Subject: Sixty tunnel spraying machines a year for our hire fleet

Dear all,

We hire out tunnel plant. Our customers still spray concrete by hand under fresh rock, and we want to stop that. Please design a self-propelled wet-mix shotcrete robot: a carrier, a concrete pump and a seven-axis spraying boom. We would take 60 a year.

From one stand it must spray an arched section 13 m high and 20 m wide, with the nozzle 1.5 m off the rock. It must pump at least 25 m³/h and carry 120 kg at the nozzle, which covers the filled hose and the jet's reaction. The operator must be able to stand back under supported ground, and anyone beside the machine must be able to stop it. If the site loses power, the crew must still be able to bring the boom in and drive away.

Sites give us compressed air and 380 V three-phase, enough for a 55 kW main motor. Truck mixers discharge at the rear, and their chutes end 1.75 m above the floor. Accelerator comes in 1,000 L caged tanks, 1,200 × 1,000 × 1,160 mm. Our stores hold DN125 pipe couplings for 148 mm collars, so please use them.

For travel, keep it within 9 m long, 2.8 m wide and 4 m high, and 16 t ready to work. Floors are wet, rough and covered in rebound. Hire crews change every few weeks, so wearing parts must be replaceable on site with hand tools.

The works cost should stay below €150,000. The maker is a construction-machinery fabricator. Its lathes take one metre between centres, and there is no money for press tools.

Regards,
Plant purchasing

# The design

**What the tunnel asks**

The hard cases are the boom straight out sideways with 120 kg at its tip, the pump pushing against a blocked nozzle, and a mixer chute only 1.75 m up. I take 75 bar as the highest concrete pressure.

**Design decisions**

1. **Carrier: truck axles under a welded ladder frame.** A 13 t drive axle and a 6 t steer axle carry 19 t against the 16 t limit. An articulated mining carrier would turn more tightly, but its special axles work against the cost aim, and truck parts are easy for a hire fleet to replace. The rails are 250 × 80 × 14 channels.

2. **Two power sources.** An 85 kW diesel drives the wheels. A 55 kW mains motor drives the spraying pumps, so the diesel need not run all shift in the heading. A 32 cm³ pump on the diesel also feeds the boom's valve bank. That bank has hand levers, so the boom comes in without mains.

3. **The concrete pump lies between the rails.** The hopper is about 770 mm from floor to rim. On the 1,372 mm deck its rim would stand at about 2.15 m, above the chute. Slung low behind the frame, the rear rim is at 1.56 m. The water box is therefore 552 mm wide, to pass between flange tips 560 mm apart.

4. **Two cylinders and an S-tube.** A single cylinder stops the jet on every refill, and would need a 255 mm bore for the same output. Two of 180 mm bore and 1,000 mm stroke give 25.4 L a stroke. At 350 mm/s, plus 0.2 s for the valve's 68° swing, a stroke takes 3.06 s: 30 m³/h. Oil at 240 bar on a 100 mm piston gives 188 kN, or 74 bar in the concrete.

5. **Wear faces of hard steel.** Carbide facing would last longer but costs more. A nut on the S-tube's shaft, held by a lock nut, presses the cutting ring to its plate and takes up to 8 mm of wear.

6. **A short main arm and a two-stage telescope.** The shoulder is 3.0 m up, the main arm is 2,150 mm long, and each of the two stages slides 2,000 mm. The nozzle reaches 10.26 m from the slew axis. One 4 m stage would need a tube of about 4.7 m, and the folded machine would be about 9.2 m long, over the limit. The tubes are S355 boxes of 200 × 160, 160 × 120 and 120 × 80 mm. At full reach the smallest carries about 7.5 kN·m at the mouth: over 68 cm³, 110 MPa.

7. **Cylinders pinned straight to the arms.** A link at the knuckle would swing further, at the price of more pins and bushes. The direct cylinder gives 130°, from −110° to +20°, which lets the upper arm point down to the floor or nearly straight up.

8. **Worm drives for roll and tilt.** They are sealed and self-locking, so the head stays put when oil pressure falls. A cylinder could not give roll its full turn. The tilt drive hangs on a shelf 180 mm below the roll axis, so that the carrier swings past the roll motor.

9. **A circling nozzle.** An eccentric leads the nozzle round a 4° half cone at 60 rpm to spread the jet.

10. **Steering by eye over radio.** The operator watches the jet, so position sensors on the boom would add cost without need. Roll and tilt have limit switches to protect the hoses.

**What each axis needs and has**

Boom and head weigh about 1 t by estimate.

- Slew: standing 5° out of level takes 52 × sin 5° = 4.5 kN·m; the drive gives 15.
- Lift: the boom level and fully out needs about 52 kN·m. The 125 mm cylinder gives 258 kN at 210 bar, on a 423 mm lever: 109 kN·m.
- Knuckle: needs about 32 kN·m; 258 kN on its shortest lever, 168 mm, gives 43.
- Telescope: at a friction of 0.15, the pads drag with about 10.5 and 4.5 kN. Pulling in at 100 bar, the cylinders give 15 and 9.5 kN.
- Roll: the payload alone takes 1,177 N × 1.005 m = 1.18 kN·m. With the head's own weight I estimate 1.5, which is all the drive gives.
- Tilt: the payload takes 1,177 N × 0.92 m = 1.08 kN·m of 1.5. The head's own weight must still be added.
- Orbit: the payload puts 4.9 kN on the eccentric's bearing, 14.3 mm off centre: 70 N·m of 100.

With the outriggers run out, the boom overturns about the jack line with 38 kN·m. The rest of the machine holds it down with about 145.

**Concrete, oil and current along the boom**

- The line is DN125 with 148 mm collars, then 4 inch pipe along the right side, then 13 m of 3½ inch hose. The hose's ends come at most 11.9 m apart; the spare hangs in a bight at the front.
- Oil hoses loop round each pivot, with steel tubes along the main arm. Eight hoses follow the telescope in one clamped bundle.
- A lug on the turntable meets a fixed stop, which limits slew to 310°, before the hoses are wrung.
- Mains arrives by a trailing cable and slip ring. Three boards of eight channels drive the 24 V valve coils.
- Four stop stations, the radio's stop and a switch that watches the hopper grate drop one safety relay, which stops both motors.

**Making sixty sets without press tools**

- Frame, hopper tub, column and arms: S355 plate and stock section, laser-cut or sawn, then welded. Plates thicker than 30 mm are flame-cut.
- Skirts, doors and hood: 4 mm S235, laser-cut and folded with simple bends.
- Bearing seats: bored after welding, because welding pulls them out of line. Pivot bosses are line-bored, and the slewing ring's seat is ground flat.
- S-tube: cast steel in sand round one core, since its double bend is thick-walled. One pattern serves every machine.
- Boom pins: 42CrMo4, turned, hardened, ground and chromed. Bushes and sliding pads: bronze.
- Conveying tubes: at 1,200 mm they exceed the lathe, so they are sawn, honed and chromed, and their ends are bevelled on the grinder.
- Bought: axles, springs, diesel, motors, pumps, cylinders, valves, slewing ring, worm drives, switchgear, hoses and nozzle.

**Putting it together and keeping it working**

1. Weld the frame, deck and pedestal; finish the ring seat.
2. Fit diesel, axles, wheels, outriggers and jacks.
3. Build hopper, valve and cylinders as one module and slide it in from the rear.
4. Set down motor, oil tank, pump valves and cabinet; lower the hood over them.
5. Bolt on slewing ring and turret; pin the main arm, then the upper arm; add the head.
6. Fit reel, tank, pipes, hoses and cables.

In service, a 320 × 450 mm deck hatch opens over the water box. The switch bar and piston spacers come out there, then the pistons. The wear plate and cutting ring come out through the hopper, and the outlet bush comes off at the back in its housing.

The S-valve's two bronze bushes are pressed in, so the toolbox needs a saw, a bridge and screws for them; the bridge isn't drawn yet. The shaft's bush is sawn through lengthwise, with the two seals behind it, and then comes loose. The outlet bush stands on a shoulder, where no saw gets through. At a friction of 0.15 it holds with 0.15 × 6.2 MPa × π × 220 × 44 mm = 28 kN, so two M10 screws in its face draw it out over the bridge with 14 kN each. An M24 screw between two plates draws the new bushes in. The shaft's is the tighter: 0.15 × 14.5 MPa × π × 120 × 50 mm = 41 kN, or about 0.2 × 41 kN × 24 mm = 197 N·m at the nut.

**Check against the brief**

- Seven axes: met, counting the telescope as one.
- 13 m high: met. The nozzle reaches 3.0 + 1.95 + 8.08 = 13.0 m, so 14.5 m with the jet.
- 20 m wide: met, 23.5 m at shoulder height.
- 25 m³/h: to be tested. It needs the cylinders to fill to 84%. At 240 bar the pistons would take 165 L/min × 240 bar / 600 = 66 kW, so near full pressure the power limiter slows the pump to suit the 55 kW motor. The line's pressure at 25 m³/h must be worked out first.
- 120 kg at the nozzle: to be tested. Roll has no margin at its worst angle, so it needs a stronger worm drive.
- Operator standing back, stops beside the machine: met, by radio and by a stop station near each corner of the deck.
- Boom in and drive off without mains: met; the diesel turns the wheels and feeds the hand-lever valves.
- 380 V, 55 kW: met by the motor's rating.
- Chute at 1.75 m: met, rear rim 1.56 m. The vibrator's guard further forward is higher, so the chute must stop short of it.
- Caged tank and DN125 couplings: met, both drawn to the brief's sizes.
- Travel size: about 7.9 × 2.5 × 3.4 m of 9 × 2.8 × 4, met for the machine. Stowing the concrete hose's bight isn't shown. Hanging as at work, it makes 9.2 m, so its stowing must be designed.
- 16 t: to be tested. The design mass of 14 t is still to be weighed with every tank full.
- Wet, rough floors under rebound: not shown. Only the rear axle drives, so its grip and the ground clearance need working out.
- Wearing parts changed on site with hand tools: missed in part. Pistons, wear plate, cutting ring and agitator come out without a press, which a hire crew must still try. The agitator's blades are welded on and are changed with it: eight bolts free its motor and bearing, and its 710 mm length lifts out through the tub's 720 mm opening. The S-valve's two bronze bushes change with saw and screws, which the crew must try too. The boom's four pivot bushes miss the need: their flanges lie behind the cheeks of the next link, so the arm must first be slung from a hoist. To do without one, they would have to draw out sideways through those cheeks. Such a pivot has still to be worked out, and the model lacks it. So has a way to change the conveying tubes.
- No press tools, one-metre lathe: met, with simple bends and ground tube ends. 60 a year isn't shown until the shop hours per machine are known.
- €150,000: not costed; release needs a priced parts list. Truck axles, laser-cut plate, hard-steel wear faces and steering by eye serve the cost aim.

Accepted weak spots: faster wear than carbide and a knuckle limited to 130°. Still open: only millimetres lie between the head's carrier and the roll motor. Play, bending and caked rebound must be reckoned in, and the gap widened to suit.

design.py (build123d, millimetres) builds the pieces and their assembly, and ends with product, the parts list, where each made piece names the folder of its shop programs. Its other words: bodies: what moves as one, the first standing still; joins: how the copies of a body hold; joints: a tree, each at 0 in the pose drawn; stops: copies that meet at the end of a range; loops: pins that close a linkage; couples: gears, screws, belts and cables; cables: drawn only; order: each copy with the way it comes from, and how far; show: about six seconds of the product at work; yearly: how many are made in a year; spec: the ratings, loads, sizes and flows of such a product; drives: what moves each axis; tools: tool points with their payload. Part 1 of 8:

FILE: design.py
"""Self-propelled wet-mix shotcrete robot: carrier, concrete pump and seven-axis spraying boom.

The origin lies on the floor under the rear axle; +x is forward and +y the machine's left. It stands on its jacks.
"""

from collections import namedtuple
from math import acos, atan2, cos, degrees, hypot, pi, radians, sin, sqrt, tan

from build123d import *


def span(middle, size):
    return middle - size / 2, middle + size / 2


def polar(radius, angle, at=(0, 0)):
    return at[0] + radius * cos(radians(angle)), at[1] + radius * sin(radians(angle))


def circle_of(count, d, first=0):
    return [polar(d / 2, first + 360 * k / count) for k in range(count)]


def corners_of(u, v, at=(0, 0)):
    return [(at[0] + i * u / 2, at[1] + k * v / 2) for i in SIDES for k in SIDES]


def on_x(x, spots):
    return [(x, u, v) for u, v in spots]


def on_y(y, spots):
    return [(u, y, v) for u, v in spots]


def on_z(z, spots):
    return [(u, v, z) for u, v in spots]


# ---------------------------------------------------------------- sizes

UP, DOWN, AHEAD, ASTERN, LEFT, RIGHT = (0, 0, 1), (0, 0, -1), (1, 0, 0), (-1, 0, 0), (0, 1, 0), (0, -1, 0)
SIDES = (-1, 1)  # right, left
CUT, KEEP = Mode.SUBTRACT, Mode.INTERSECT

# Bolts are grade 8.8, those of the slewing ring 10.9; all go in with medium thread lock, which is not listed as a join
# Fasteners by thread: ISO 273 clearance hole, ISO 261 pitch, ISO 4017 and 4032 (flats, head, nut), ISO 7045 (head, height)
CLEAR = {3: 3.4, 4: 4.5, 5: 5.5, 6: 6.6, 8: 9, 10: 11, 12: 13.5, 16: 17.5, 20: 22, 24: 26}
PITCH = {3: 0.5, 4: 0.7, 5: 0.8, 6: 1, 8: 1.25, 10: 1.5, 12: 1.75, 16: 2, 20: 2.5, 24: 3}
HEXAGON = {6: (10, 4, 5.2), 8: (13, 5.3, 6.8), 10: (16, 6.4, 8.4), 12: (18, 7.5, 10.8), 16: (24, 10, 14.8), 20: (30, 12.5, 18), 24: (36, 15, 21.5)}
CORD, GROOVE_DEPTH, GROOVE_W = 5, 4, 6.6  # O-rings in grooves to ISO 3601-2
PAN_HEAD = {3: (5.6, 2.4), 4: (8, 3.1), 5: (9.5, 3.7)}
CAP_HEAD = {20: (30, 17, 10)}  # ISO 4762: head, key, depth of the socket

# A hydraulic cylinder: bore, rod, outside, stroke, and the lengths of its end cap, piston and gland
Ram = namedtuple("Ram", "bore rod outside stroke cap piston gland")
Taps = namedtuple("Taps", "thread spots way depth")


# Frame
RAIL_X, RAIL_Y, RAIL_Z, RAIL_FLANGE, RAIL_T = (-1220, 4660), 360, (810, 1060), 80, 14
RAIL_MID_Y, RAIL_MID_Z = RAIL_Y - RAIL_FLANGE / 2, sum(RAIL_Z) / 2
SUB_RAIL_X, SUB_RAIL_H = (-1060, 3680), 200
BEARER, BEARERS_X = 100, (-620, -60, 600, 1350, 1700, 2040, 2590)
BEARER_Z = RAIL_Z[1] + SUB_RAIL_H
DECK_X, DECK_Y, DECK_T, SKIN = (-1220, 2650), 1230, 12, 4
DECK_UNDER = BEARER_Z + BEARER
DECK = DECK_UNDER + DECK_T
TIE_PLATES_X, TIE_PLATE_T, BELLY_X, BELLY_T = (-350, 400, 1650, 2740), 12, (760, 2780), 10
ARM_BOLTS = [(x, RAIL_MID_Z + z) for x in (-1100, -1030, -960) for z in (-70, 70)]
# The diesel stands on four rubber mounts, on two bearers that are bolted through the rails
MOUNTS_X, MOUNT_Y, MOUNT_D, MOUNT_H, MOUNT_BOLTS, ENGINE_FOOT_T = (2865, 4490), 215, 100, 55, [(-30, 0), (30, 0)], 20
ENGINE_BEARER_W, ENGINE_BEARER_T, ENGINE_BOLTS, SUMP_Z = 120, 20, [(x, side * RAIL_MID_Y) for side in SIDES for x in (-38, 38)], 765
FRONT_PLATE_T, FRONT_PLATE_Y, FRONT_PLATE_Z, FRONT_WING_Y, FRONT_WING_Z = 15, 520, (560, 1250), 710, 1100

# Running gear: 9.00-20 tyres on six studs
WHEELBASE, AXLE_Z, TYRE_D, TYRE_W, RIM_D, RIM_OFFSET, DISC_T = 3600, 610, 1020, 260, 508, 150, 12
REAR_DISC_Y, FRONT_DISC_Y, KINGPIN_Y, STEER_ARM = 900, 880, 550, 190
# The inner wheel's lock, and how far the track rod's pins lie inboard, which turns the outer wheel less, on a radius of 9.3 m
STEER_LOCK, TRACK_INSET, STEER_ARM_EDGE, LOCK_STOP = 26, 40, 25, (85, 115)
WHEEL_STUDS, HUB_PILOT = circle_of(6, 222, 30), 164
TYRE_LUGS = 36
# Road springs of 1,520 N/mm: with full tanks the 44 kN on a rear one sink it by 29, at 365 MPa
SPRING_HALF, SPRING_W, LEAVES, LEAF_T, LEAF_STEP, SPRING_Y, SPRING_SEAT, SPRING_PLATE_T = 600, 75, 6, 22, 75, 315, 65, 20
SPRING_STACK, SPRING_BOLTS = LEAVES * LEAF_T, corners_of(110, 100)
HANGER_T, HANGER_PAD_T, SHACKLE, SHACKLE_BLOCK, EYE_HOLE = 10, 15, 100, 70, 20.5
EYE_BUSH_D, EYE_SLEEVE_D, EYE_SLEEVE = 45, 30, SPRING_W + 1  # the bolts clamp the bushes' inner sleeves, and the rubber twists
HANGER_Z = RAIL_Z[0] - HANGER_PAD_T
SPRING_EYE_Z = HANGER_Z - SHACKLE_BLOCK / 2 - SHACKLE
# An axle meets its bump stops after 76, which leaves 47 when laden, and is solid on them by 86; the differential has 91 and the tyres 100
BUMP_STOP, BUMP_PAD_Z, BUMP_BOLTS, DIFFERENTIAL_D = 60, 64, [(-55, 0), (55, 0)], 360
CHAMBER_Y, CHAMBER_X, CHAMBER_D, FRONT_CHAMBER_Z = 490, (100, 350), 180, 160  # air brake chambers
AIR_TANK_AT, AIR_TANK_D, AIR_TANK_LENGTH, AIR_TANK_BOLTS = (1790, 215), 246, 700, corners_of(760, 80)
TAKE_OFF_AT, TAKE_OFF_BOLTS = (-90, 950), [(-73, 0), (73, 0)]  # SAE B two-bolt pad on the gearbox, turning with the engine
SHAFT_X, SHAFT_BOLTS = (340, 2900), circle_of(4, 110, 45)
STEER_RAM, STEER_RAM_Y, STEER_OUT = Ram(50, 25, 60, 170, 15, 25, 30), -20, 80
# Clips inside the rails keep the steering and front brake hoses off the tyres; each has a slot for either pair: hose, place
CLIPS_X, CLIP, CLIP_BOLTS, STEER_SLOT, BRAKE_SLOT = (3180, 3340, 3780), (30, 110, 24), [(0, -43), (0, 43)], (15, 16), (10, -16)

# Jacks and outriggers
REAR_JACK, FRONT_JACK = (-1110, 1100), (4755, 760)
LEG, LEG_WALL, LEG_Z, LEG_PLATE, JACK_FLANGE, LEG_WAY_Z, LEG_PORT_Z = 140, 8, (600, 1340), 20, 16, 1290, 1090
JACK, JACK_BOLTS = Ram(80, 60, 100, 420, 25, 45, 60), corners_of(104, 104)
FOOT_D, FOOT_T, SOCKET_D, SOCKET_H, FOOT_PIN_Z = 240, 16, 110, 80, 45
SLEEVE, SLEEVE_WALL, SLEEVE_Y, SLEEVES_Z = 160, 12, 660, (690, 850)
BEAM, BEAM_WALL, BEAM_LENGTH = 130, 12, 1330
BEAM_PAD_D, BEAM_PAD_H, BEAM_PAD_SPIGOT, BEAM_PADS_AT = 80, 2.8, 25, (550, 1270)  # four at the mouth and four at the run-out beam's tail leave 0.2 a side
REACH_RAM, REACH_X, LUG_T = Ram(50, 32, 60, 480, 15, 25, 35), 4880, 15
REACH_CLOSED, REACH_NECK, REACH_EYE, REACH_BALL = 700, 55, (64, 19), (30, 25)  # eye and its ball: across, wide


# Skirts and lockers
SKIRT_Z, ARCH_X, ARCH_TOP, LOCKER_Y, TRAY_T = 550, 530, 1190, 520, 6
LINER_TOP = 1220  # the wheel arch behind the skirt
DOOR_Z, DOOR_GAP, HINGES_Z, LATCH_Z, LATCH_IN = (610, 1255), 3, (720, 1135), 940, 82
SMALL_DOOR_X, TWIN_DOOR_X, PANEL_X = (-1140, -655), (690, 2010), (2070, 2585)
TWIN_SEAM = sum(TWIN_DOOR_X) / 2
HINGE_OUT, DOOR_SWING, LATCH_D, LATCH_SCREWS, STOP_T = 8.5, 110, 90, [(0, -53), (0, 53)], 8
TAIL_LAMP, TAIL_SCREWS, VISOR_Z, VISOR_Y, VISOR_OUT = (830, 970), [(-115, 0), (115, 0)], 1110, (560, 1100), 130
STEP_Y, STEP_Z, STEP_END, POST_TUBE = -1040, 1000, 3370, 60
CANOPY_X, CANOPY_Y, CANOPY_Z, CANOPY_POSTS_X = (2020, 3560), (-1075, -675), 1875, (2060, 3030)
MUDGUARD_Z = 1225

# Hood
HOOD_X, HOOD_Y, HOOD_EAVE, HOOD_TOP, HOOD_CROWN, HOOD_SEAM = (470, 2010), 1060, 2455, 2570, 920, 2425
HOOD_MID, HOOD_LENGTH = sum(HOOD_X) / 2, HOOD_X[1] - HOOD_X[0]
HOOD_DOOR_W, HOOD_DOOR_Z, HOOD_HINGES = 1420, (1560, 2385), 1000
VENT_ROWS, VENT_PITCH, VENT_FIRST, VENT_LENGTH, VENT_H, VENT_WEB = 7, 91, 1755, 580, 46, 80
HOOD_BOLTS = [(x, HOOD_Y + 22) for x in (-690, -230, 230, 690)]
STRUT, STRUT_X, STRUT_FOOT, STRUT_HEAD = Ram(22, 10, 28, 260, 10, 15, 20), 670, (60, 700), (33, 180)  # in from and below the hinge

# Boom rest, cable guide and accelerator tank
REST_AT, REST_TOP, SADDLE_Z, REST_GUARD_Z = (-1080, -190), 2790, 2890, (2630, 2780)
REST_HOOK = [(0, 0, 0), (-70, 0, 0), (-70, 0, 60)], 24, 12  # line, bend radius, rod
GUIDE_TOP, GUIDE_W, GUIDE_CROWN, GUIDE_LEAN = (-1130, -700, 1850), 380, 100, 24
TANK_AT, TANK_SIZE, TANK_STAND, TANK_HOOPS = (-350, 570), (1200, 1000, 1160), 118, (155, 340, 525, 715, 930, 1150)
TANK_BOLTS, TANK_STAND_BOLTS, TANK_STAND_T, TANK_TAP = corners_of(1000, 1040), corners_of(250, 900), 8, (0, 200)

# Cable reel
REEL_AT, REEL_W, REEL_D, REEL_TUBE, REEL_WALL, REEL_SPOKES = (-275, -565, 2097), 490, 1200, 26.9, 2.6, 9
DRUM_D, REEL_DISC_D, REEL_DISC_T, COVER_D, COIL_D, TRAILING_D = 660, 720, 10, 680, 965, 36
DRUM_WAY = 50, 150  # the cable's hole and its place along the drum
COVER_SCREWS, SLIP_RING_BOLTS, SLIP_STEM_BOLTS = circle_of(16, 620), circle_of(4, 210, 45), circle_of(4, 56, 45)
REEL_STAND_BOLTS = corners_of(560, 170, (0, 115))

# The sealed worm slewing drive that turns the reel and both axes of the head
WORM_D, WORM_H, WORM_BORE, WORM_BOLTS, WORM_RING_BOLTS = 230, 90, 80, corners_of(164, 96), circle_of(6, 140)


# Hopper
TUB_X, TUB_Y, TUB_KNEE, TUB_KEEL, TUB_TOP, TUB_T = (-2280, -1675), 400, 1150, (170, 770), 1370, 10
FLOOR_Z, FLOOR_SLOPE, BACK_WALL_T, FRONT_WALL_T, ARM_T = 790, 16, 50, 25, 15  # the back wall takes up to 307 kN from the outlet
WALL_FACE, FLARE_Z = TUB_X[1] + FRONT_WALL_T, TUB_TOP + TUB_T
FLARE_T, FLARE_SIDE, FLARE_BACK, RIM_Z, RIM_SLOPE, RIM_RUN, RIM_TUBE = 5, 17, 20, 1560, 14, 620, 33.7
SPLASH_LEAN, SPLASH_TOP, SPLASH_LIP, SPLASH_Y = 13, 1935, (240, 105), 585
CHEEK_TOP, CHEEK_POST, CHEEK_POST_LENGTH = SPLASH_TOP - 30, 40, 520
CHEEK_HOOK = [(0, 0, -50), (0, 0, 90), (-70, 0, 90), (-70, 0, 40)], 24, 12  # line, bend radius, rod
GRATE_T, GRATE_LIFT, GRATE_SLOT, GRATE_PITCH, GRATE_X, GRATE_SIZE = 10, 140, 40, 56, sum(TUB_X) / 2 - 10, (670, 868)
GRATE_Z, GRATE_RESTS_X, GRATE_POST_Y, BUFFER_H = FLARE_Z + GRATE_LIFT, span(GRATE_X, 480), 378, 30
GRATE_EYE_D, GRATE_BUSH_D, GRATE_EYE_W, GRATE_LUG_T, GRATE_SWING = 50, 40, 40, 10, 100
GRATE_HINGE, GRATE_FORK = (-405, GRATE_Z + GRATE_T + GRATE_EYE_D / 2), GRATE_EYE_W / 2 + 1.5 + GRATE_LUG_T
GRATE_SWITCH_AT, GRATE_SWITCH_SCREWS = (380, GRATE_LIFT + 8), [(-30, 0), (30, 0)]  # across and up the splash wall
GRATE_HANDLE = [(-110, 0, 0), (-110, 0, 120), (110, 0, 175), (110, 0, 0)], 32, 16  # line, bend radius, rod
VIBRATOR_AT, VIBRATOR_BOLTS, VIBRATOR_SHELF_T, GUARD_Y = (-1855, 0, 1865), corners_of(140, 90), 12, 75
GUARD_BOLTS = [(x, -VIBRATOR_SHELF_T / 2) for x in (-110, 0, 110)]
DRAIN_AT, DRAIN_D, DRAIN_ARM, DRAIN_SWING, DRAIN_SEAT_T, DRAIN_T, DRAIN_STOP, DRAIN_SPRING_T = 260, 160, 150, 75, 25, 12, 60, 2.5
AGITATOR_AT, AGITATOR_HALF, AGITATOR_BOLTS, PAD_T = (-1900, 1240), 355, corners_of(100, 100), 15
AGITATOR_SQUARE, AGITATOR_SOCKET_T, PADDLES_Y, PADDLE_T, PADDLE_EDGE = 36, 20, (-285, -255, 255, 285), 15, 12
BLADE, BLADE_W, BLADE_T, BLADE_PITCH = (65, 170), 140, 12, 45  # from and to which radius, width, thickness, angle

# S-valve and conveying cylinders
S_AXIS_Z, S_OFFSET, S_SWING, S_TUBE_D, S_BORE, S_LENGTH, S_BEND = 1170, 205, 34, 180, 150, 440, 220
PORTS = [polar(S_OFFSET, side * S_SWING - 90, (0, S_AXIS_Z)) for side in SIDES]
PORT_Z, PORT_D, WEAR_T, RING_D, RING_T, RING_SPRING_T, HOLDER_FLOOR = PORTS[0][1], 180, 25, 230, 35, 25, 15
WEAR_BOLTS, TIE_RODS, OUTLET_BOLTS = [(0, 1072), (-165, 878), (165, 878)], corners_of(450, 190, (0, PORT_Z)), circle_of(6, 310)
S_MOUTH = TUB_X[1] - WEAR_T - RING_T - RING_SPRING_T - HOLDER_FLOOR
JOURNAL, S_SHAFT_D, S_FLATS, S_ARM_T, S_BOSS, S_BUSH_D, S_HUB_T, S_HUB_PLATES = 85, 100, 80, 25, 80, 120, 20, 3
HOLDER_D, JOURNAL_GAP, OUTLET_FLANGE_T, S_SEAL_Z, S_GREASE_Z, OUTLET_SEAL_Z, OUTLET_GREASE_R, OUTLET_GREASE_Z = 250, 5, 25, -7, -32, 70, 106, 34
HOUSING_D, OUTLET_BUSH_D, HOUSING_BACK, OUTLET_PAD_T, LIP_SEAL_D, LIP_SEAL_Z = 260, 220, 75, 19.5, 195, (15, 27)
HOUSING_NOSE, BUSH_SEAL, RETAINER_T, RETAINER_BOLTS = -20, 190, 15, circle_of(12, 238)
S_BUSH_LENGTH, SHAFT_LIP_W = 60, 10
S_RUN_OUT, SOCKET_R, S_WASHER_T, CRANK_HUB, TAKE_UP, NUT_WASHER_T = 5, 8, 20, (140, 60), 8, 12
S_THREAD, S_THREAD_PITCH, S_THREAD_LENGTH, S_NUT = 64, 4, 90, (95, 32)  # thin nuts ISO 8675 M64 x 4: flats, height
S_SQUARE, S_TAIL, WEAR_SEAL = S_ARM_T + S_HUB_PLATES * S_HUB_T, S_MOUTH - S_LENGTH - JOURNAL, 190
WEAR_JACKS = [(side * 230, 1080) for side in SIDES]  # for the screws that jack a worn plate off its wall
CRANK, CRANK_X, CRANK_PINS, EYE_PIN, EYE_D, PIN_ROOT = 130, WALL_FACE + S_BOSS + 5.1, 36, 40, 66, 3
CRANK_PIN_FOOT, HUB_FACE = (EYE_PIN + 10, S_ARM_T + 10), CRANK_X + S_ARM_T + CRANK_HUB[1]
SHIFT_RAM, SHIFT_PIVOT, SHIFT_CLOSED, SHIFT_BASE, EYE_W = Ram(50, 28, 60, 144, 15, 25, 30), (430, 1290), 329, 42, 30  # 329 to 473 between eyes: port to port
SHIFT_X = CRANK_X - EYE_W - 0.5  # the cylinders lie between the wall and the crank
CONVEYOR, CONVEYOR_D, TUBE_SEAT, WATER_BOX, BOX_Y, BOX_Z, BOX_WALL, BOX_FRONT_T = 1200, 200, 30, 305, 276, (870, 1150), 60, 60
SEAT_SPIGOT, TROUGH_Y, TROUGH_FLOOR, TROUGH_T, COCK_AT, TUBE_LEAD, TUBE_BLEND = 214, 256, 876, 12, 70, (2, 3), (0.25, 4)
HATCH_AT, HATCH, HATCH_T = (-275, 0), (320, 450), 6
HATCH_BOLTS = corners_of(HATCH[0] + 40, 230, (HATCH_AT[0], -90))  # all four lie in the open, beside the tank
SPACER_D, SPACER, SPACER_FLANGE, PISTON_BOLTS, PISTON_STUD, PISTON_BACK, SWITCH_GAP = 100, 200, (168, 15), circle_of(4, 136, 45), 80, BOX_WALL + 45, 3
SWITCH_AT, SWITCH_BAR_Z, SWITCH_BAR_W, SWITCH_BAR_T = PISTON_BACK + SPACER - 15, 1070, 56, 5
SWITCH_BAR_BOLTS = corners_of(28, 2 * TROUGH_Y + TROUGH_T)
BOX_X, BOX_BEARER_T, SEAT_HOLE, TIE_ROD_LENGTH = WALL_FACE + CONVEYOR, 25, SEAT_SPIGOT + 0.3, CONVEYOR + BOX_WALL + 55
PUMP_RAM, PUMP_FLANGE_BOLTS, PISTON_LENGTH, PISTONS_OUT = Ram(100, 70, 121, 1000, 30, 70, 80), corners_of(130, 130), 120, (300, 700)

# Delivery line, DN125 with 148 collars, then 4 inch
LINE_D, LINE_BORE, LINE_BEND, COLLAR_D, COLLAR_LIP, COLLAR_LENGTH, GASKET_T, COUPLING_BOLTS = 133, 124, 275, 148, 17, 45, 5, 108
GASKET_FREE, COUPLING_RAMP = 6.5, 1.2
OUTLET_X, ELBOW_LEG, RISER_FOOT_Y, KNEE, KNEE_LEGS = -2520, 325, -560, (-2000, -1140, 1470), (230, 255)
MAIN_D, MAIN_BORE, REDUCER_LENGTH, MAIN_END, SADDLES_X, RISER_CLAMP_AT = 114.3, 105.3, 260, 3400, (-690, 2500), 0.3
TAIL_LENGTH, HOSE_D, CUFF_D, CUFF_LENGTH = 120, 105, 122, 170
PipeEnd = namedtuple("PipeEnd", "d bore collar bolts")
DN125, DN90 = PipeEnd(LINE_D, LINE_BORE, COLLAR_D, COUPLING_BOLTS), PipeEnd(101.6, 90, 114, 92)  # the hose has 3 1/2 inch collars, 114 across
STAY_Z, STAY_X = 1148, -2200


# Slewing ring 013.30.900, module 10, on its pedestal
SLEW_X, PEDESTAL_T, PEDESTAL_D, SEAT_Z, RING_H, TURNTABLE_D, TURNTABLE_T = 3150, 25, 880, (1413.5, 1445), 80, 1040, 25
INNER_BOLTS, OUTER_BOLTS, MODULE, RING_TEETH, PINION_TEETH = circle_of(30, 822, 6), circle_of(30, 978, 6), 10, 74, 17
SEAT_D, RING_FACE, RING_SPOT = (896, 770), 70, 20
ACCESS_D, ACCESS_HOLES = 40, INNER_BOLTS[7::15]  # slewing brings each inner bolt under one of them
SLEW_STOP_AT, SLEW_STOP_R, SLEW_STOP_W, SLEW_STOP_T = 45, 528, 150, 25  # bearing from straight ahead, radius, width, thickness
PINION_X, GEARBOX_BOLTS = -(RING_TEETH - PINION_TEETH) * MODULE / 2, circle_of(6, 250)
TURNTABLE_TOP = SEAT_Z[1] + RING_H + TURNTABLE_T

SHOULDER_Z, COLUMN_Y, COLUMN_T, COLUMN_BACK, COLUMN_TOE, LIFT_FOOT = 3000, 105, 20, -120, 500, (395, 1750)
ARM_LENGTH, ARM_Y, ARM_PLATE, ARM_TOP, ARM_FLOOR, LIFT_LUG, KNUCKLE_FOOT = 2150, 120, 10, 197, 20, (420, -123), (690, -90)
SLEW_RANGE, LIFT, LIFT_RANGE, KNUCKLE, KNUCKLE_RANGE = (-180, 130), 65, (0, 65), -16, (-110, 20)
LIFT_RAM, LIFT_CLOSED, KNUCKLE_RAM, KNUCKLE_CLOSED, RAM_EYE = Ram(125, 70, 150, 465, 100, 80, 85), 1125, Ram(125, 70, 150, 790, 25, 50, 65), 1066, 60
PIVOT_D, BUSH_D, BUSH_LENGTH, BUSH_FLANGE, HUB_D, HUB_LENGTH, PIVOT_BOSS = 70, 80, 60, 5, 130, 209, (148, 30)
RAM_PIN_D, RAM_BOSS, KEEPER_T, KEEPER_BITE, KEEPER_BOLTS = 70, (130, 90), 10, 8, 44
BOSS_SPIGOT, RAM_BASE = 90, 70
LAMP_X, LAMP_ARM, LAMP_ARM_T, LAMP_AT, LAMP_GUARD, LAMP_GUARD_LENGTH = 50, (430, 2755), 15, (645, 3035), 150, 130

# Upper arm: three tubes (width, height, start, end), drawn right in
TUBES, TUBE_WALL, TELESCOPE, EXTENDED = ((160, 200, 90, 2700), (120, 160, 110, 2800), (80, 120, 150, 2920)), 8, 2000, 980
CHEEK_T, KNUCKLE_LUG, TIP_T, PAD_H, PAD_LENGTH, PAD_W, BUTTON_AT = 12, (300, -310), 20, 11.8, 90, 54, 60
INNER_WALL, SHIM_T, TWIN_PADS = 6, 1, 29
TOP_RAM, TOP_RAM_Z, TOP_RAM_X, INNER_RAM = Ram(63, 45, 76, TELESCOPE, 45, 90, 110), 142, 200, Ram(50, 36, 60, TELESCOPE, 40, 120, 140)
TOP_VALVE_X, TOP_VALVE_Y = 465, 66  # the face of its counterbalance valve
ROOT_BOLTS = [(170, 62), (370, 62)]
Shield = namedtuple("Shield", "top crown eave reach length")
SHIELDS, SHIELD_T = (Shield(195, 50, 62, 108, 2220), Shield(218, 60, 58, 136, 1975)), 2
FLOOD_X, FLOOD_AT, FLOOD_SIZE, YOKE_T = 1960, (-275, -45), (330, 170, 80), 12
# Eight oil hoses run in one bundle on the left, clamped to each tube, with a loop for each stroke
BUNDLE_D, BUNDLE_CLAMP, BUNDLE_BOLTS, CLAMP_PAD, CLAMP_PAD_T = 56, (30, 96, 72), [(0, -36), (0, 36)], (60, 96), 10
JIB_CLAMPS_X, HOSE_HANGER, HOSE_HANGER_Y, LOOP_DEPTH, LOOP_LEAN = (700, 1500, 2280), 230, 112, 980, 40

# Spraying head: its shelf hangs so low that the carrier passes outside the roll drive's motor at every tilt
TILT_AT, SHELF_Z, SHELF_T, TILT, TILT_RANGE, ORBIT = 250, -180, 15, -35, 120, 4
GIMBAL, GIMBAL_HALF, CARRIER_T, ECCENTRIC_X, ECCENTRIC_LENGTH, ORBIT_LUG_X = (-20, -230, -70), 50, 12, 170, 60, 232
JET, HEAD_PIPE, HEAD_PIPE_D, JET_BORE, MIXER_D, MIXER_LENGTH, NOZZLE_LENGTH = (-168, -48), (-60, 220), 101.6, 90, 165, 150, 480
HEAD_TAIL_LENGTH, CRADLE_T = 60, 25
NOZZLE_ROOT, NOZZLE_COLLAR, NOZZLE_RING_T, INLET_VALVE = 106, (126, 14), 24, 70
ORBIT_SHAFT, ORBIT_PIN, ORBIT_SOCKET, STEM_D, STEM_ROOT, ECCENTRIC_D = 32, 8, 24, 30, 50, 100
ORBIT_BEARING_D, ORBIT_BEARING_W, ORBIT_BEARING_AT = 62, 25, ECCENTRIC_X - GIMBAL[0] + 3  # and how far from the gimbal it begins
GIMBAL_BOLTS, ORBIT_BOLTS, NOZZLE_BOLTS, INLETS = circle_of(4, 84, 45), corners_of(76, 76), circle_of(8, 146, 22.5), (-60, -120)


# Power pack under the hood: motor IEC 250M, shaft height 250, feet 406 x 349, flange FF500
MOTOR_AT, MOTOR_HEIGHT, MOTOR_BED_T, MOTOR_FEET, MOTOR_FLANGE_BOLTS = (920, 100), 250, 30, corners_of(406, 349, (0, 342.5)), circle_of(8, 500, 22.5)
OIL_TANK_AT, OIL_TANK, OIL_TANK_T, OIL_FOOT_T = (1690, -580), (540, 760, 620), 5, 12
OIL_TANK_BOLTS, FILTER_AT, FILTER_BOLTS, SUCTION_AT = corners_of(420, 820), (0, 170), circle_of(4, 170, 45), (300, 268)
TAKE_OFF_STUB_AT, STUB_LENGTH = (-110, 318), 70

# Units that stand on the deck: where, and the size of the foot that four M8 bolts hold
Unit = namedtuple("Unit", "spots foot")
UNITS = {"Oil cooler": Unit([(590, -700)], (190, 600)), "Pump valve block": Unit([(1190, -640)], (240, 380)), "Accumulator": Unit([(1225, -80)], (240, 280)),
         "Grease pump": Unit([(1290, 480)], (200, 240)), "Battery box": Unit([(1690, 230)], (520, 600)), "Cabinet": Unit([(1590, 860)], (740, 260)),
         "Boom valve bank": Unit([(2350, -860)], (520, 300)), "Fuel tank": Unit([(2320, -60)], (460, 780)), "Seat": Unit([(2230, 820)], (300, 360)),
         "Steering column": Unit([(2560, 820)], (140, 240)), "Dosing pump": Unit([(-820, -190)], (240, 300)), "Air valve set": Unit([(280, -180)], (200, 300)),
         "Brake pedal": Unit([(2555, 640)], (170, 100)), "Throttle pedal": Unit([(2555, 530)], (170, 100)), "Drive console": Unit([(2280, 515)], (260, 130)),
         "Stop station": Unit([(-1130, 1140), (2560, 1130), (-1130, -1000)], (130, 130)), "Horn": Unit([], (130, 130)), "Reversing alarm": Unit([(-1130, 560)], (130, 130)),
         "Local panel": Unit([(-1115, 880)], (180, 320)), "Radio transmitter": Unit([(2230, 1145)], (340, 150))}
UNIT_FOOT, DECK_WAYS = 6, [(1190, -330), (2190, -580)]
REEL_WAY, AIR_WAY = (380, -500), (-960, -420)
WALL_UNIT_AT, LEAD_HOLE = (1150, 1180), 22  # on the lockers' front walls: the fourth stop station, under the hand levers, and on the left the horn
RECEIVER_AT, RECEIVER, RECEIVER_SCREWS, ANTENNA = (400, 2440), (110, 130, 70), corners_of(80, 148), 240  # outside, on the hood's front
HEADLAMPS = [(side * 400, 1160) for side in SIDES]

# Switchgear on the cabinet's plate: middle, and width, height, depth
CABINET, CABINET_LIFT, PLATE_Z, PLATE_T = (700, 790, 250), 220, 20, 5
CHANNELS, CHANNEL_PITCH = 8, 15
PLATE_BOLTS, COVER_BOLTS = corners_of(590, 680), corners_of(670, 760)
GEAR = {"Isolator": ((225, 240), (110, 140, 120)), "Breaker": ((100, 240), (120, 165, 100)), "Starter": ((-92, 230), (240, 185, 160)), "Relay block": ((-255, 215), (64, 90, 70)),
        "Branch breaker": ((160, 30), (54, 90, 75)), "Power unit": ((68, 30), (110, 125, 130)), "Valve contactor": ((-22, 30), (45, 85, 95)), "Safety relay": ((-74, 30), (45, 100, 115)),
        "Controller": ((-194, 30), (180, 100, 80)), "Terminal strip": ((-70, -290), (420, 50, 50)), "Power terminals": ((246, -265), (112, 80, 65))}
STRIP_WAYS, POWER_WAYS = 60, 7  # 24 V only; the motor's six leads and earth, under a shroud of their own
BOARD, BOARD_T, BOARD_HOLES, BOARD_TERMINALS, BOARDS_AT, STANDOFF = (160, 100), 2.0, corners_of(150, 90), 42, [(x, -150) for x in (-230, -68, 94)], 14


# ---------------------------------------------------------------- sketches


def outline(*corners):
    """A face through corners (u, v) or (u, v, radius)."""
    points, ends, edges = [Vector(c[0], c[1]) for c in corners], [], []
    for k, (corner, p) in enumerate(zip(corners, points)):
        r = corner[2] if len(corner) > 2 else 0
        u, v = (points[k - 1] - p).normalized(), (points[(k + 1) % len(points)] - p).normalized()
        half = radians(u.get_angle(v)) / 2
        ends.append((p + u * (r / tan(half)), p + (u + v).normalized() * (r / sin(half) - r), p + v * (r / tan(half))) if r else (p, None, p))
    for (start, middle, end), following in zip(ends, ends[1:] + ends[:1]):
        if middle is not None:
            edges.append(Edge.make_three_point_arc(start, middle, end))
        if (following[0] - end).length > 1e-6:
            edges.append(Edge.make_line(end, following[0]))
    face = Face(Wire(edges))
    return face if face.normal_at().Z > 0 else -face


def folded(line, thickness, radius=None):
    """The section of a bent sheet: the metal lies left of the line, and radius is the inside of each bend."""
    points = [Vector(p[0], p[1]) for p in line]
    ways, near, far = [(b - a).normalized() for a, b in zip(points, points[1:])], [], []
    for k, p in enumerate(points):
        u, v = ways[max(k - 1, 0)], ways[min(k, len(ways) - 1)]
        turn, shift = u.cross(v).Z, (u + v) * (thickness / (1 + u.dot(v)))
        r = line[k][2] if len(line[k]) > 2 else radius or thickness
        near.append((p.X, p.Y, 0 if abs(turn) < 1e-9 else r + thickness * (turn > 0)))
        far.append((p.X - shift.Y, p.Y + shift.X, 0 if abs(turn) < 1e-9 else r + thickness * (turn < 0)))
    return outline(*near, *far[::-1])


def both_sides(*corners):
    """Half a symmetric line, followed by its mirror image about u = 0."""
    return [*corners, *((-c[0], *c[1:]) for c in corners[::-1])]


def panel(u, v, radius=0):
    """A rectangle over two spans; a plain number is a size about zero."""
    (u0, u1), (v0, v1) = (s if isinstance(s, tuple) else span(0, s) for s in (u, v))
    return outline((u0, v0, radius), (u1, v0, radius), (u1, v1, radius), (u0, v1, radius))


def disc(d, at=(0, 0)):
    return Face(Wire(Edge.make_circle(d / 2, Plane(origin=at))))


def annulus(d, bore, at=(0, 0)):
    return Face(disc(d, at).outer_wire(), [disc(bore, at).outer_wire()])


def hollow_section(width, height, wall):
    """EN 10219 rectangular tube, with corners of twice the wall."""
    return Face(panel(width, height, 2 * wall).outer_wire(), [panel(width - 2 * wall, height - 2 * wall, wall).outer_wire()])


# ---------------------------------------------------------------- features


def along_x(face, start, end, mode=Mode.ADD):
    """Extrudes a sketch in (y, z)."""
    extrude(Plane.YZ.offset(start) * face, end - start, dir=AHEAD, mode=mode)


def along_y(face, start, end, mode=Mode.ADD):
    """Extrudes a sketch in (x, z)."""
    extrude(Plane.XZ.offset(-start) * face, end - start, dir=LEFT, mode=mode)


def along_z(face, start, end, mode=Mode.ADD):
    """Extrudes a sketch in (x, y)."""
    extrude(Plane.XY.offset(start) * face, end - start, dir=UP, mode=mode)


def turned(*corners, mode=Mode.ADD):
    """Revolves a line of (radius, z) about z."""
    revolve(Plane.XZ * outline(*corners), Axis.Z, mode=mode)


def drill(d, spots, way, depth, mode=CUT):
    """A hole from each spot."""
    add([Solid.make_cylinder(d / 2, depth, Plane(origin=spot, z_dir=way)) for spot in spots], mode=mode)


def stubs(d, spots, way, length):
    drill(d, spots, way, length, Mode.ADD)


def tap(*groups):
    """Tapped holes, drawn at the thread's major diameter."""
    for taps in groups:
        drill(*taps)


def bent_tube(points, radius, d, wall=0):
    """Sweeps a tube or rod along a line of corners."""
    with BuildLine() as path:
        FilletPolyline(*points, radius=radius)
    start = Plane(origin=points[0], z_dir=Vector(points[1]) - Vector(points[0]))
    sweep(start * (annulus(d, d - 2 * wall) if wall else disc(d)), path=path.wire())


# ---------------------------------------------------------------- plain pieces


def cut_plate(shape, thickness, *holes):
    """A flat plate on z = 0; holes are windows, or (diameter, spots)."""
    with BuildPart() as plate:
        along_z(shape, 0, thickness)
        for hole in holes:
            if isinstance(hole, Face):
                along_z(hole, 0, thickness, CUT)
            else:
                drill(hole[0], on_z(0, hole[1]), UP, thickness)
    return plate.part


def cut_length(section, length):
    """A length of stock section, from z = 0 up."""
    with BuildPart() as piece:
        along_z(section, 0, length)
    return piece.part


def sleeve(d, bore, length, edge=1):
    """A turned sleeve on z = 0, with all four edges chamfered."""
    with BuildPart() as piece:
        along_z(annulus(d, bore), 0, length)
        chamfer(piece.edges().filter_by(GeomType.CIRCLE), edge)
    return piece.part


def barrel_length(ram):
    return ram.cap + ram.piston + ram.stroke + ram.gland


def ram_barrel(ram, base=0):
    """A cylinder's barrel along z, from its closed end at base."""
    end, seal = base + barrel_length(ram), ram.rod / 2 + 0.05
    turned((0, base), (ram.outside / 2, base), (ram.outside / 2, end - 4), (ram.outside / 2 - 4, end), (seal, end), (seal, end - ram.gland),
           (ram.bore / 2, end - ram.gland), (ram.bore / 2, base + ram.cap), (0, base + ram.cap))


def ram_rod(ram, end, base=0):
    """Its piston and rod, drawn right in."""
    back, seal = base + ram.cap, ram.bore / 2 - 0.05
    turned((0, back), (seal, back), (seal, back + ram.piston), (ram.rod / 2, back + ram.piston), (ram.rod / 2, end), (0, end))


def make_bolt(thread, length):
    flats, head, _ = HEXAGON[thread]
    with BuildPart() as bolt:
        along_z(outline(*circle_of(6, flats / cos(pi / 6))), 0, head)
        along_z(disc(thread), -length, 0)
    return bolt.part


def make_cap_screw(thread, length):
    head, key, depth = CAP_HEAD[thread]
    with BuildPart() as screw:
        along_z(disc(head), 0, thread)
        along_z(disc(thread), -length, 0)
        along_z(outline(*circle_of(6, key / cos(pi / 6))), thread - depth, thread, CUT)
    return screw.part


def make_nut(thread):
    flats, _, height = HEXAGON[thread]
    return cut_plate(outline(*circle_of(6, flats / cos(pi / 6))), height, (thread, [(0, 0)]))


def make_screw(thread, length):
    head, height = PAN_HEAD[thread]
    with BuildPart() as screw:
        turned((0, -length), (thread / 2, -length), (thread / 2, 0), (head / 2, 0), (head / 2, height / 2), (head / 2 - height / 2, height), (0, height))
    return screw.part


def o_ring(bore):
    """Free; its groove squeezes the cord by a fifth."""
    with BuildPart() as ring:
        Torus((bore + CORD) / 2, CORD / 2)
    return ring.part


def ring_groove(shaft, bore, z):
    """The corners of an O-ring's groove in a bore, from below."""
    low, high = span(z, GROOVE_W)
    return [(bore / 2, low), (shaft / 2 + GROOVE_DEPTH, low), (shaft / 2 + GROOVE_DEPTH, high), (bore / 2, high)]


# ---------------------------------------------------------------- frame and outriggers


def make_rail():
    """Channel 250 x 80 x 14, back on z = 0; turned over, it is the other side's."""
    height = RAIL_Z[1] - RAIL_Z[0]
    with BuildPart() as rail:
        along_x(panel(height, (0, RAIL_FLANGE)), *RAIL_X)
        along_x(panel(height - 2 * RAIL_T, (RAIL_T, RAIL_FLANGE)), *RAIL_X, CUT)
        drill(CLEAR[16], [(x, z - RAIL_MID_Z, 0) for x, z in ARM_BOLTS], UP, RAIL_T)
        drill(8, [(x, z, 0) for x in CLIPS_X for _, z in CLIP_BOLTS], UP, RAIL_T)
        for side in SIDES:
            for d, middles, bolts in ((12, (0, WHEELBASE), BUMP_BOLTS), (CLEAR[12], MOUNTS_X, ENGINE_BOLTS[:2])):
                drill(d, [(x + u, side * height / 2, RAIL_FLANGE / 2) for x in middles for u, _ in bolts], (0, -side, 0), RAIL_T)
    return rail.part


def make_nut_plate():
    """Gives the hopper's bolts their thread, inside the rail."""
    return cut_plate(panel((ARM_BOLTS[0][0] - 30, ARM_BOLTS[-1][0] + 30), span(RAIL_MID_Z, 200), 10), 20, (16, ARM_BOLTS))


def make_sub_rail():
    return cut_length(hollow_section(RAIL_FLANGE, SUB_RAIL_H, 12), SUB_RAIL_X[1] - SUB_RAIL_X[0])


def make_bearer():
    return cut_length(hollow_section(BEARER, BEARER, 10), 2 * (DECK_Y - SKIN))


def make_cross_tube():
    return cut_length(annulus(139.7, 119.7), 2 * (RAIL_Y - RAIL_T))


def make_tie_plate():
    """Joins rail and sub rail into one beam."""
    return cut_plate(panel(440, (RAIL_Z[0] + 20, BEARER_Z - 30), 40), TIE_PLATE_T, (50, corners_of(240, 240, (0, RAIL_Z[1] - 20))))


def make_belly_plate():
    return cut_plate(panel(BELLY_X, 2 * RAIL_Y - 20, 20), BELLY_T, (90, [(x, 0) for x in range(BELLY_X[0] + 280, BELLY_X[1], 500)]),
                     (8, [(AIR_TANK_AT[0] + x, AIR_TANK_AT[1] + y) for x, y in AIR_TANK_BOLTS]))


def make_jack_beam():
    return cut_length(hollow_section(2 * BEARER, BEARER, 12), 2 * REAR_JACK[1] - LEG)


def make_jack_beam_seat():
    return cut_length(hollow_section(RAIL_FLANGE, BEARER, 8), BEARER)


def make_front_plate():
    """Its wings back the outriggers' sleeves and keep the wheels' mud off their mouths."""
    shape = outline(*both_sides((FRONT_WING_Y, FRONT_PLATE_Z[0], 20), (FRONT_WING_Y, FRONT_WING_Z, 20), (FRONT_PLATE_Y, FRONT_WING_Z, 20), (FRONT_PLATE_Y, FRONT_PLATE_Z[1], 20)))
    return cut_plate(shape, FRONT_PLATE_T, *(panel(460, span(z, 36), 17) for z in (1000, 1060, 1120, 1180)), (LEAD_HOLE, HEADLAMPS))


def make_leg():
    with BuildPart() as leg:
        along_z(hollow_section(LEG, LEG, LEG_WALL), 0, LEG_Z[1] - LEG_Z[0])
        drill(22, [(LEG / 2, y, z - LEG_Z[0]) for y, z in ((-15, LEG_WAY_Z), (15, LEG_WAY_Z), (0, LEG_PORT_Z))], ASTERN, LEG_WALL)  # ways for the jack's hoses
    return leg.part


def make_leg_cap():
    return cut_plate(panel(LEG, LEG, 2 * LEG_WALL), LEG_PLATE, (60, [(0, 0)]))


def make_leg_plate():
    return cut_plate(panel(LEG, LEG, 2 * LEG_WALL), LEG_PLATE, (JACK.outside + 1, [(0, 0)]), (12, JACK_BOLTS))


def make_hose_shield():
    """Covers the jack's hoses behind the top of a front leg."""
    return cut_plate(outline((0, 0), (LEG, 0), (LEG + 130, -130, 10), (LEG, -210), (0, -210)), 6)


def make_jack_barrel():
    with BuildPart() as barrel:
        ram_barrel(JACK)
        along_z(panel(LEG, LEG, 2 * LEG_WALL) - disc(JACK.bore), barrel_length(JACK) - JACK_FLANGE, barrel_length(JACK))
        drill(CLEAR[12], on_z(0, JACK_BOLTS), UP, barrel_length(JACK))
    return barrel.part


def make_jack_rod():
    end = barrel_length(JACK) + LEG_Z[0] - LEG_PLATE - JACK_FLANGE - FOOT_T - JACK.stroke
    with BuildPart() as rod:
        ram_rod(JACK, end)
        drill(12.5, [(0, -JACK.rod, end - FOOT_PIN_Z)], LEFT, 2 * JACK.rod)
    return rod.part


def make_foot():
    return cut_plate(disc(FOOT_D), FOOT_T)


def make_foot_socket():
    with BuildPart() as socket:
        add(sleeve(SOCKET_D, JACK.rod + 0.5, SOCKET_H, 3))
        drill(12.5, [(0, -SOCKET_D, FOOT_PIN_Z)], LEFT, 2 * SOCKET_D)
    return socket.part


def make_foot_rib():
    return cut_plate(outline((SOCKET_D / 2, 0), (FOOT_D / 2 - 15, 0), (FOOT_D / 2 - 15, 10), (SOCKET_D / 2 + 10, SOCKET_H - 12), (SOCKET_D / 2, SOCKET_H - 12)), 10)


BEAM_PAD_SPOTS = [((*polar(SLEEVE / 2 - SLEEVE_WALL, angle), z), (*polar(1, angle), 0)) for z in BEAM_PADS_AT for angle in range(0, 360, 90)]


def make_outrigger_sleeve():
    with BuildPart() as tube:
        along_z(hollow_section(SLEEVE, SLEEVE, SLEEVE_WALL), 0, 2 * SLEEVE_Y)
        for spot, way in BEAM_PAD_SPOTS:
            drill(BEAM_PAD_SPIGOT, [spot], way, SLEEVE_WALL)
    return tube.part


def make_beam_pad():
    """Pressed into the sleeve's wall from inside, and faced to suit the tubes. A jack's 80 kN at full reach press it with 40 MPa."""
    rim, spigot = BEAM_PAD_D / 2, BEAM_PAD_SPIGOT / 2 + 0.03
    with BuildPart() as pad:
        turned((0, -BEAM_PAD_H), (rim - 5, -BEAM_PAD_H), (rim, 1.3 - BEAM_PAD_H), (rim, 0), (spigot, 0), (spigot, 10), (spigot - 1, 11), (0, 11))
    return pad.part


def make_outrigger_beam():
    return cut_length(hollow_section(BEAM, BEAM, BEAM_WALL), BEAM_LENGTH)


def reach_lug(tube):
    """One cheek of a fork on the front of a tube so wide; a bolt clamps the ball of the reach cylinder's eye between two."""
    return cut_plate(outline((FRONT_JACK[0] + tube / 2 - REACH_X, -50), (35, -35, 15), (35, 35, 15), (FRONT_JACK[0] + tube / 2 - REACH_X, 50)),
                     LUG_T, (EYE_HOLE, [(0, 0)]))


def make_sleeve_lug():
    return reach_lug(SLEEVE)


def make_leg_lug():
    return reach_lug(LEG)


def ball_eye(z, neck):
    """An eye at z with a spherical plain bearing, which lets the beam cock without bending the cylinder; its neck reaches so far along z."""
    (d, width), (ball, between) = REACH_EYE, REACH_BALL
    along_y(disc(d, (0, z)), *span(0, width))
    along_y(panel(24, span(z + neck / 2, abs(neck))), *span(0, width))
    along_y(disc(ball, (0, z)), *span(0, between))
    along_y(disc(EYE_HOLE, (0, z)), *span(0, between), CUT)


def make_reach_barrel():
    with BuildPart() as barrel:
        ram_barrel(REACH_RAM, REACH_NECK)
        ball_eye(0, REACH_NECK)
    return barrel.part


def make_reach_rod():
    with BuildPart() as rod:
        ram_rod(REACH_RAM, REACH_CLOSED - REACH_NECK, REACH_NECK)
        ball_eye(REACH_CLOSED, -REACH_NECK)
    return rod.part


# ---------------------------------------------------------------- running gear


def make_hanger_pad():
    return cut_plate(panel(130, 100, 8), HANGER_PAD_T)


def make_spring_hanger():
    """One of the two cheeks that a spring's front eye hangs between."""
    return cut_plate(outline(*both_sides((40, -40, 32), (58, HANGER_Z - SPRING_EYE_Z))), HANGER_T, (EYE_HOLE, [(0, 0)]))


def make_shackle_block():
    return cut_plate(panel(SHACKLE_BLOCK, SHACKLE_BLOCK), SPRING_W, (EYE_BUSH_D, [(0, 0)]))


def make_shackle_bush():
    with BuildPart() as bush:
        along_z(annulus(EYE_BUSH_D + 0.04, EYE_HOLE), 0, SPRING_W)
        along_z(annulus(EYE_SLEEVE_D, EYE_HOLE), *span(SPRING_W / 2, EYE_SLEEVE))
    return bush.part


def make_shackle():
    """One of the two links at a spring's rear eye, which swing back as it flattens."""
    return cut_plate(panel(60, (-30, SHACKLE + 30), 29), HANGER_T, (EYE_HOLE, [(0, 0), (0, SHACKLE)]))


def make_leaf_spring():
    """Stepped leaves slung under the axle, drawn unloaded."""
    eye, seat, flat = SPRING_EYE_Z - AXLE_Z, -SPRING_SEAT, 130
    slope = (eye - 15 - seat) / (SPRING_HALF - flat)
    top = [(SPRING_HALF, eye - 15), (flat, seat, 400)]
    steps = [(x, seat + (x - flat) * slope - k * LEAF_T) for k in range(1, LEAVES + 1) for x in (SPRING_HALF - (k - 1) * LEAF_STEP, SPRING_HALF - k * LEAF_STEP)]
    with BuildPart() as spring:
        along_y(outline(*both_sides(*top), *both_sides(*steps[:-1], (flat, seat - SPRING_STACK, 400))[::-1]), *span(0, SPRING_W))
        stubs(76, [(side * SPRING_HALF, -SPRING_W / 2, eye) for side in SIDES], LEFT, SPRING_W)
        stubs(EYE_SLEEVE_D, [(side * SPRING_HALF, -EYE_SLEEVE / 2, eye) for side in SIDES], LEFT, EYE_SLEEVE)
        drill(EYE_HOLE, [(side * SPRING_HALF, -SPRING_W, eye) for side in SIDES], LEFT, 2 * SPRING_W)
    return spring.part


def make_bump_stop():
    with BuildPart() as stop:
        along_z(panel(140, 70, 8), -8, 0)
        along_y(outline(*both_sides((36, -8), (36, 30 - BUMP_STOP), (30, -BUMP_STOP, 10))), -32, 32)
        drill(CLEAR[12], on_z(0, BUMP_BOLTS), DOWN, 8)
    return stop.part


def make_spring_plate():
    return cut_plate(panel(170, 160, 15), SPRING_PLATE_T, (CLEAR[20], SPRING_BOLTS))


SPRING_TAPS = Taps(20, [(x, side * SPRING_Y + y, -SPRING_SEAT) for side in SIDES for x, y in SPRING_BOLTS], UP, 34)
HUB_TAPS = Taps(20, on_z(0, WHEEL_STUDS), DOWN, 36)
REAR_HUB_TAPS = [Taps(20, on_y(side * (REAR_DISC_Y - DISC_T), WHEEL_STUDS), (0, -side, 0), 36) for side in SIDES]
FLANGE_TAPS = Taps(12, on_z(0, SHAFT_BOLTS), DOWN, 20)
TAKE_OFF_TAPS = Taps(12, [(SHAFT_X[1] + 40, TAKE_OFF_AT[0] + y, TAKE_OFF_AT[1]) for y, _ in TAKE_OFF_BOLTS], AHEAD, 26)


def spring_seats():
    for side in SIDES:
        along_z(panel(150, span(side * SPRING_Y, 140), 10), -SPRING_SEAT, -SPRING_SEAT + 40)
        along_z(panel(76, span(side * RAIL_MID_Y, 76), 6), 0, BUMP_PAD_Z)
    tap(SPRING_TAPS)

def make_rear_axle():
    with BuildPart() as axle:
        along_y(disc(120), -660, 660)
        along_y(disc(DIFFERENTIAL_D), -125, 125)
        fillet(axle.edges().filter_by(GeomType.CIRCLE).group_by(SortBy.RADIUS)[-1], 90)
        along_x(disc(170), 0, SHAFT_X[0] - 40)
        for side in SIDES:
            along_x(panel(span(side * CHAMBER_Y, 90), 70, 10), 0, CHAMBER_X[0])
            along_x(disc(CHAMBER_D, (side * CHAMBER_Y, 0)), *CHAMBER_X)
        spring_seats()
        along_y(disc(60.1), -660, 660, CUT)
        along_x(disc(60.1), 0, SHAFT_X[0], CUT)
        along_x(disc(100.1), 0, 120, CUT)
    return axle.part


def make_rear_hubs():
    """Both half shafts with their brake drums."""
    face = REAR_DISC_Y - DISC_T
    with BuildPart() as hubs:
        along_y(disc(60), -face, face)
        for side in SIDES:
            for d, start, length in ((400, 660.1, 150), (280, face - 80, 80), (HUB_PILOT - 0.3, face, 110), (110, face, 135)):
                stubs(d, [(0, side * start, 0)], (0, side, 0), length)
        tap(*REAR_HUB_TAPS)
    return hubs.part


def shaft_flange():
    """A companion flange whose face is z = 0, on a stub that runs into its case."""
    turned((0, 0), (70, 0), (70, -24), (40, -24), (40, -39.9), (30, -39.9), (30, -150), (0, -150))
    tap(FLANGE_TAPS)


def make_axle_pinion():
    with BuildPart() as pinion:
        shaft_flange()
        along_z(disc(60), -SHAFT_X[0] + 110, -150)
        along_z(disc(100), -SHAFT_X[0] + 31, -SHAFT_X[0] + 119.9)
    return pinion.part


def make_gearbox_flange():
    with BuildPart() as flange:
        shaft_flange()
        along_z(disc(100), -170, -150)
    return flange.part


def make_propeller_shaft():
    length = SHAFT_X[1] - SHAFT_X[0]
    end = [(0, 0), (70, 0), (70, 12), (36, 12), (36, 70), (55, 80), (55, 150), (38, 170)]
    with BuildPart() as shaft:
        turned(*end, *((r, length - z) for r, z in end[::-1]))
        for z in (0, length - 12):
            drill(CLEAR[12], on_z(z, SHAFT_BOLTS), UP, 12)
    return shaft.part


def make_engine():
    """Four-cylinder diesel with radiator, air cleaner, silencer and power-shift gearbox."""
    foot = RAIL_Z[0] + MOUNT_H
    with BuildPart() as engine:
        along_y(outline((SHAFT_X[1] + 40, 490, 40), (3330, 490, 40), (3400, SUMP_Z), (3760, SUMP_Z), (3760, 1190, 40), (SHAFT_X[1] + 40, 1120, 40)), -220, 220)
        along_x(outline(*both_sides((150, SUMP_Z, 30), (250, 920, 30), (250, 1330, 30), (150, 1400), (150, 1560, 40))), 3760, 4420)
        along_x(panel(520, (960, 1650), 30), 4480, 4620)
        along_x(disc(420, (0, 1330)), 4400, 4480)
        along_x(disc(200, (-160, 1590)), 3820, 4330)
        along_x(disc(170, (170, 1560)), 3820, 4350)
        along_z(disc(70, (3900, 170)), 1560, 1780)
        for along in ((MOUNTS_X[0] - 45, SHAFT_X[1] + 50), (4400, MOUNTS_X[1] + 45)):
            along_z(panel(along, 2 * MOUNT_Y + 90, 10), foot, foot + ENGINE_FOOT_T)
        along_z(panel((4400, 4530), 300), foot, 980)
        drill(CLEAR[16], [(x, side * MOUNT_Y, foot) for x in MOUNTS_X for side in SIDES], UP, ENGINE_FOOT_T)
        along_x(disc(60.1, (0, AXLE_Z)), SHAFT_X[1], SHAFT_X[1] + 150, CUT)
        along_x(disc(100.1, (0, AXLE_Z)), SHAFT_X[1] + 149.9, SHAFT_X[1] + 171, CUT)
        tap(TAKE_OFF_TAPS)
    return engine.part


MOUNT_TAPS, MOUNT_STUD = Taps(12, on_z(0, MOUNT_BOLTS), UP, 19), 40


def make_engine_mount():
    """Rubber bonded between a tapped base and a cap with a stud, which interlock if it tears."""
    rim = MOUNT_D / 2
    with BuildPart() as mount:
        turned((0, 0), (rim, 0), (rim, 21), (rim - 4, 21), (rim - 9, MOUNT_H - 8), (rim - 5, MOUNT_H - 8), (rim - 5, MOUNT_H), (8, MOUNT_H), (8, MOUNT_H + MOUNT_STUD), (0, MOUNT_H + MOUNT_STUD))
        tap(MOUNT_TAPS)
    return mount.part


def make_engine_bearer():
    """A bump of 3 g bends it with 125 MPa."""
    return cut_plate(panel(ENGINE_BEARER_W, 2 * RAIL_Y, 10), ENGINE_BEARER_T, (8, [(y, x) for x, y in CLIP_BOLTS]),
                     (CLEAR[12], ENGINE_BOLTS + [(x, side * MOUNT_Y) for side in SIDES for x, _ in MOUNT_BOLTS]))


def make_take_off_pump():
    with BuildPart() as pump:
        along_z(panel(176, 120, 40), 0, 14)
        along_z(panel(100, 110, 25), 14, 140)
        drill(CLEAR[12], on_z(0, TAKE_OFF_BOLTS), UP, 14)
    return pump.part


def make_air_tank():
    with BuildPart() as tank:
        along_x(disc(AIR_TANK_D, (0, AIR_TANK_D / 2 + 2)), *span(0, AIR_TANK_LENGTH))
        fillet(tank.edges().filter_by(GeomType.CIRCLE), 60)
        along_z(panel(AIR_TANK_LENGTH + 100, 120, 8), 0, UNIT_FOOT)
        drill(CLEAR[8], on_z(0, AIR_TANK_BOLTS), UP, UNIT_FOOT)
    return tank.part


def link_pin(at, foot, top):
    """An upright pin with a head, on which an eye turns."""
    along_z(disc(24.9, at), foot, top + 0.1)
    along_z(disc(40, at), top + 0.1, top + 8)


def at_lock(x, y):
    """Where a point of the left knuckle lies from its kingpin at full left lock."""
    return polar(hypot(x, y), degrees(atan2(y, x)) + STEER_LOCK)


def outer_lock():
    """How far the track rod has turned the other knuckle by then."""
    x, y = at_lock(-STEER_ARM, -TRACK_INSET)
    arm, rod, reach = hypot(STEER_ARM, TRACK_INSET), 2 * (KINGPIN_Y - TRACK_INSET), hypot(x, y + 2 * KINGPIN_Y)
    return round(degrees(atan2(y + 2 * KINGPIN_Y, x) + acos((arm**2 + reach**2 - rod**2) / (2 * arm * reach)) - atan2(TRACK_INSET, -STEER_ARM)), 2)
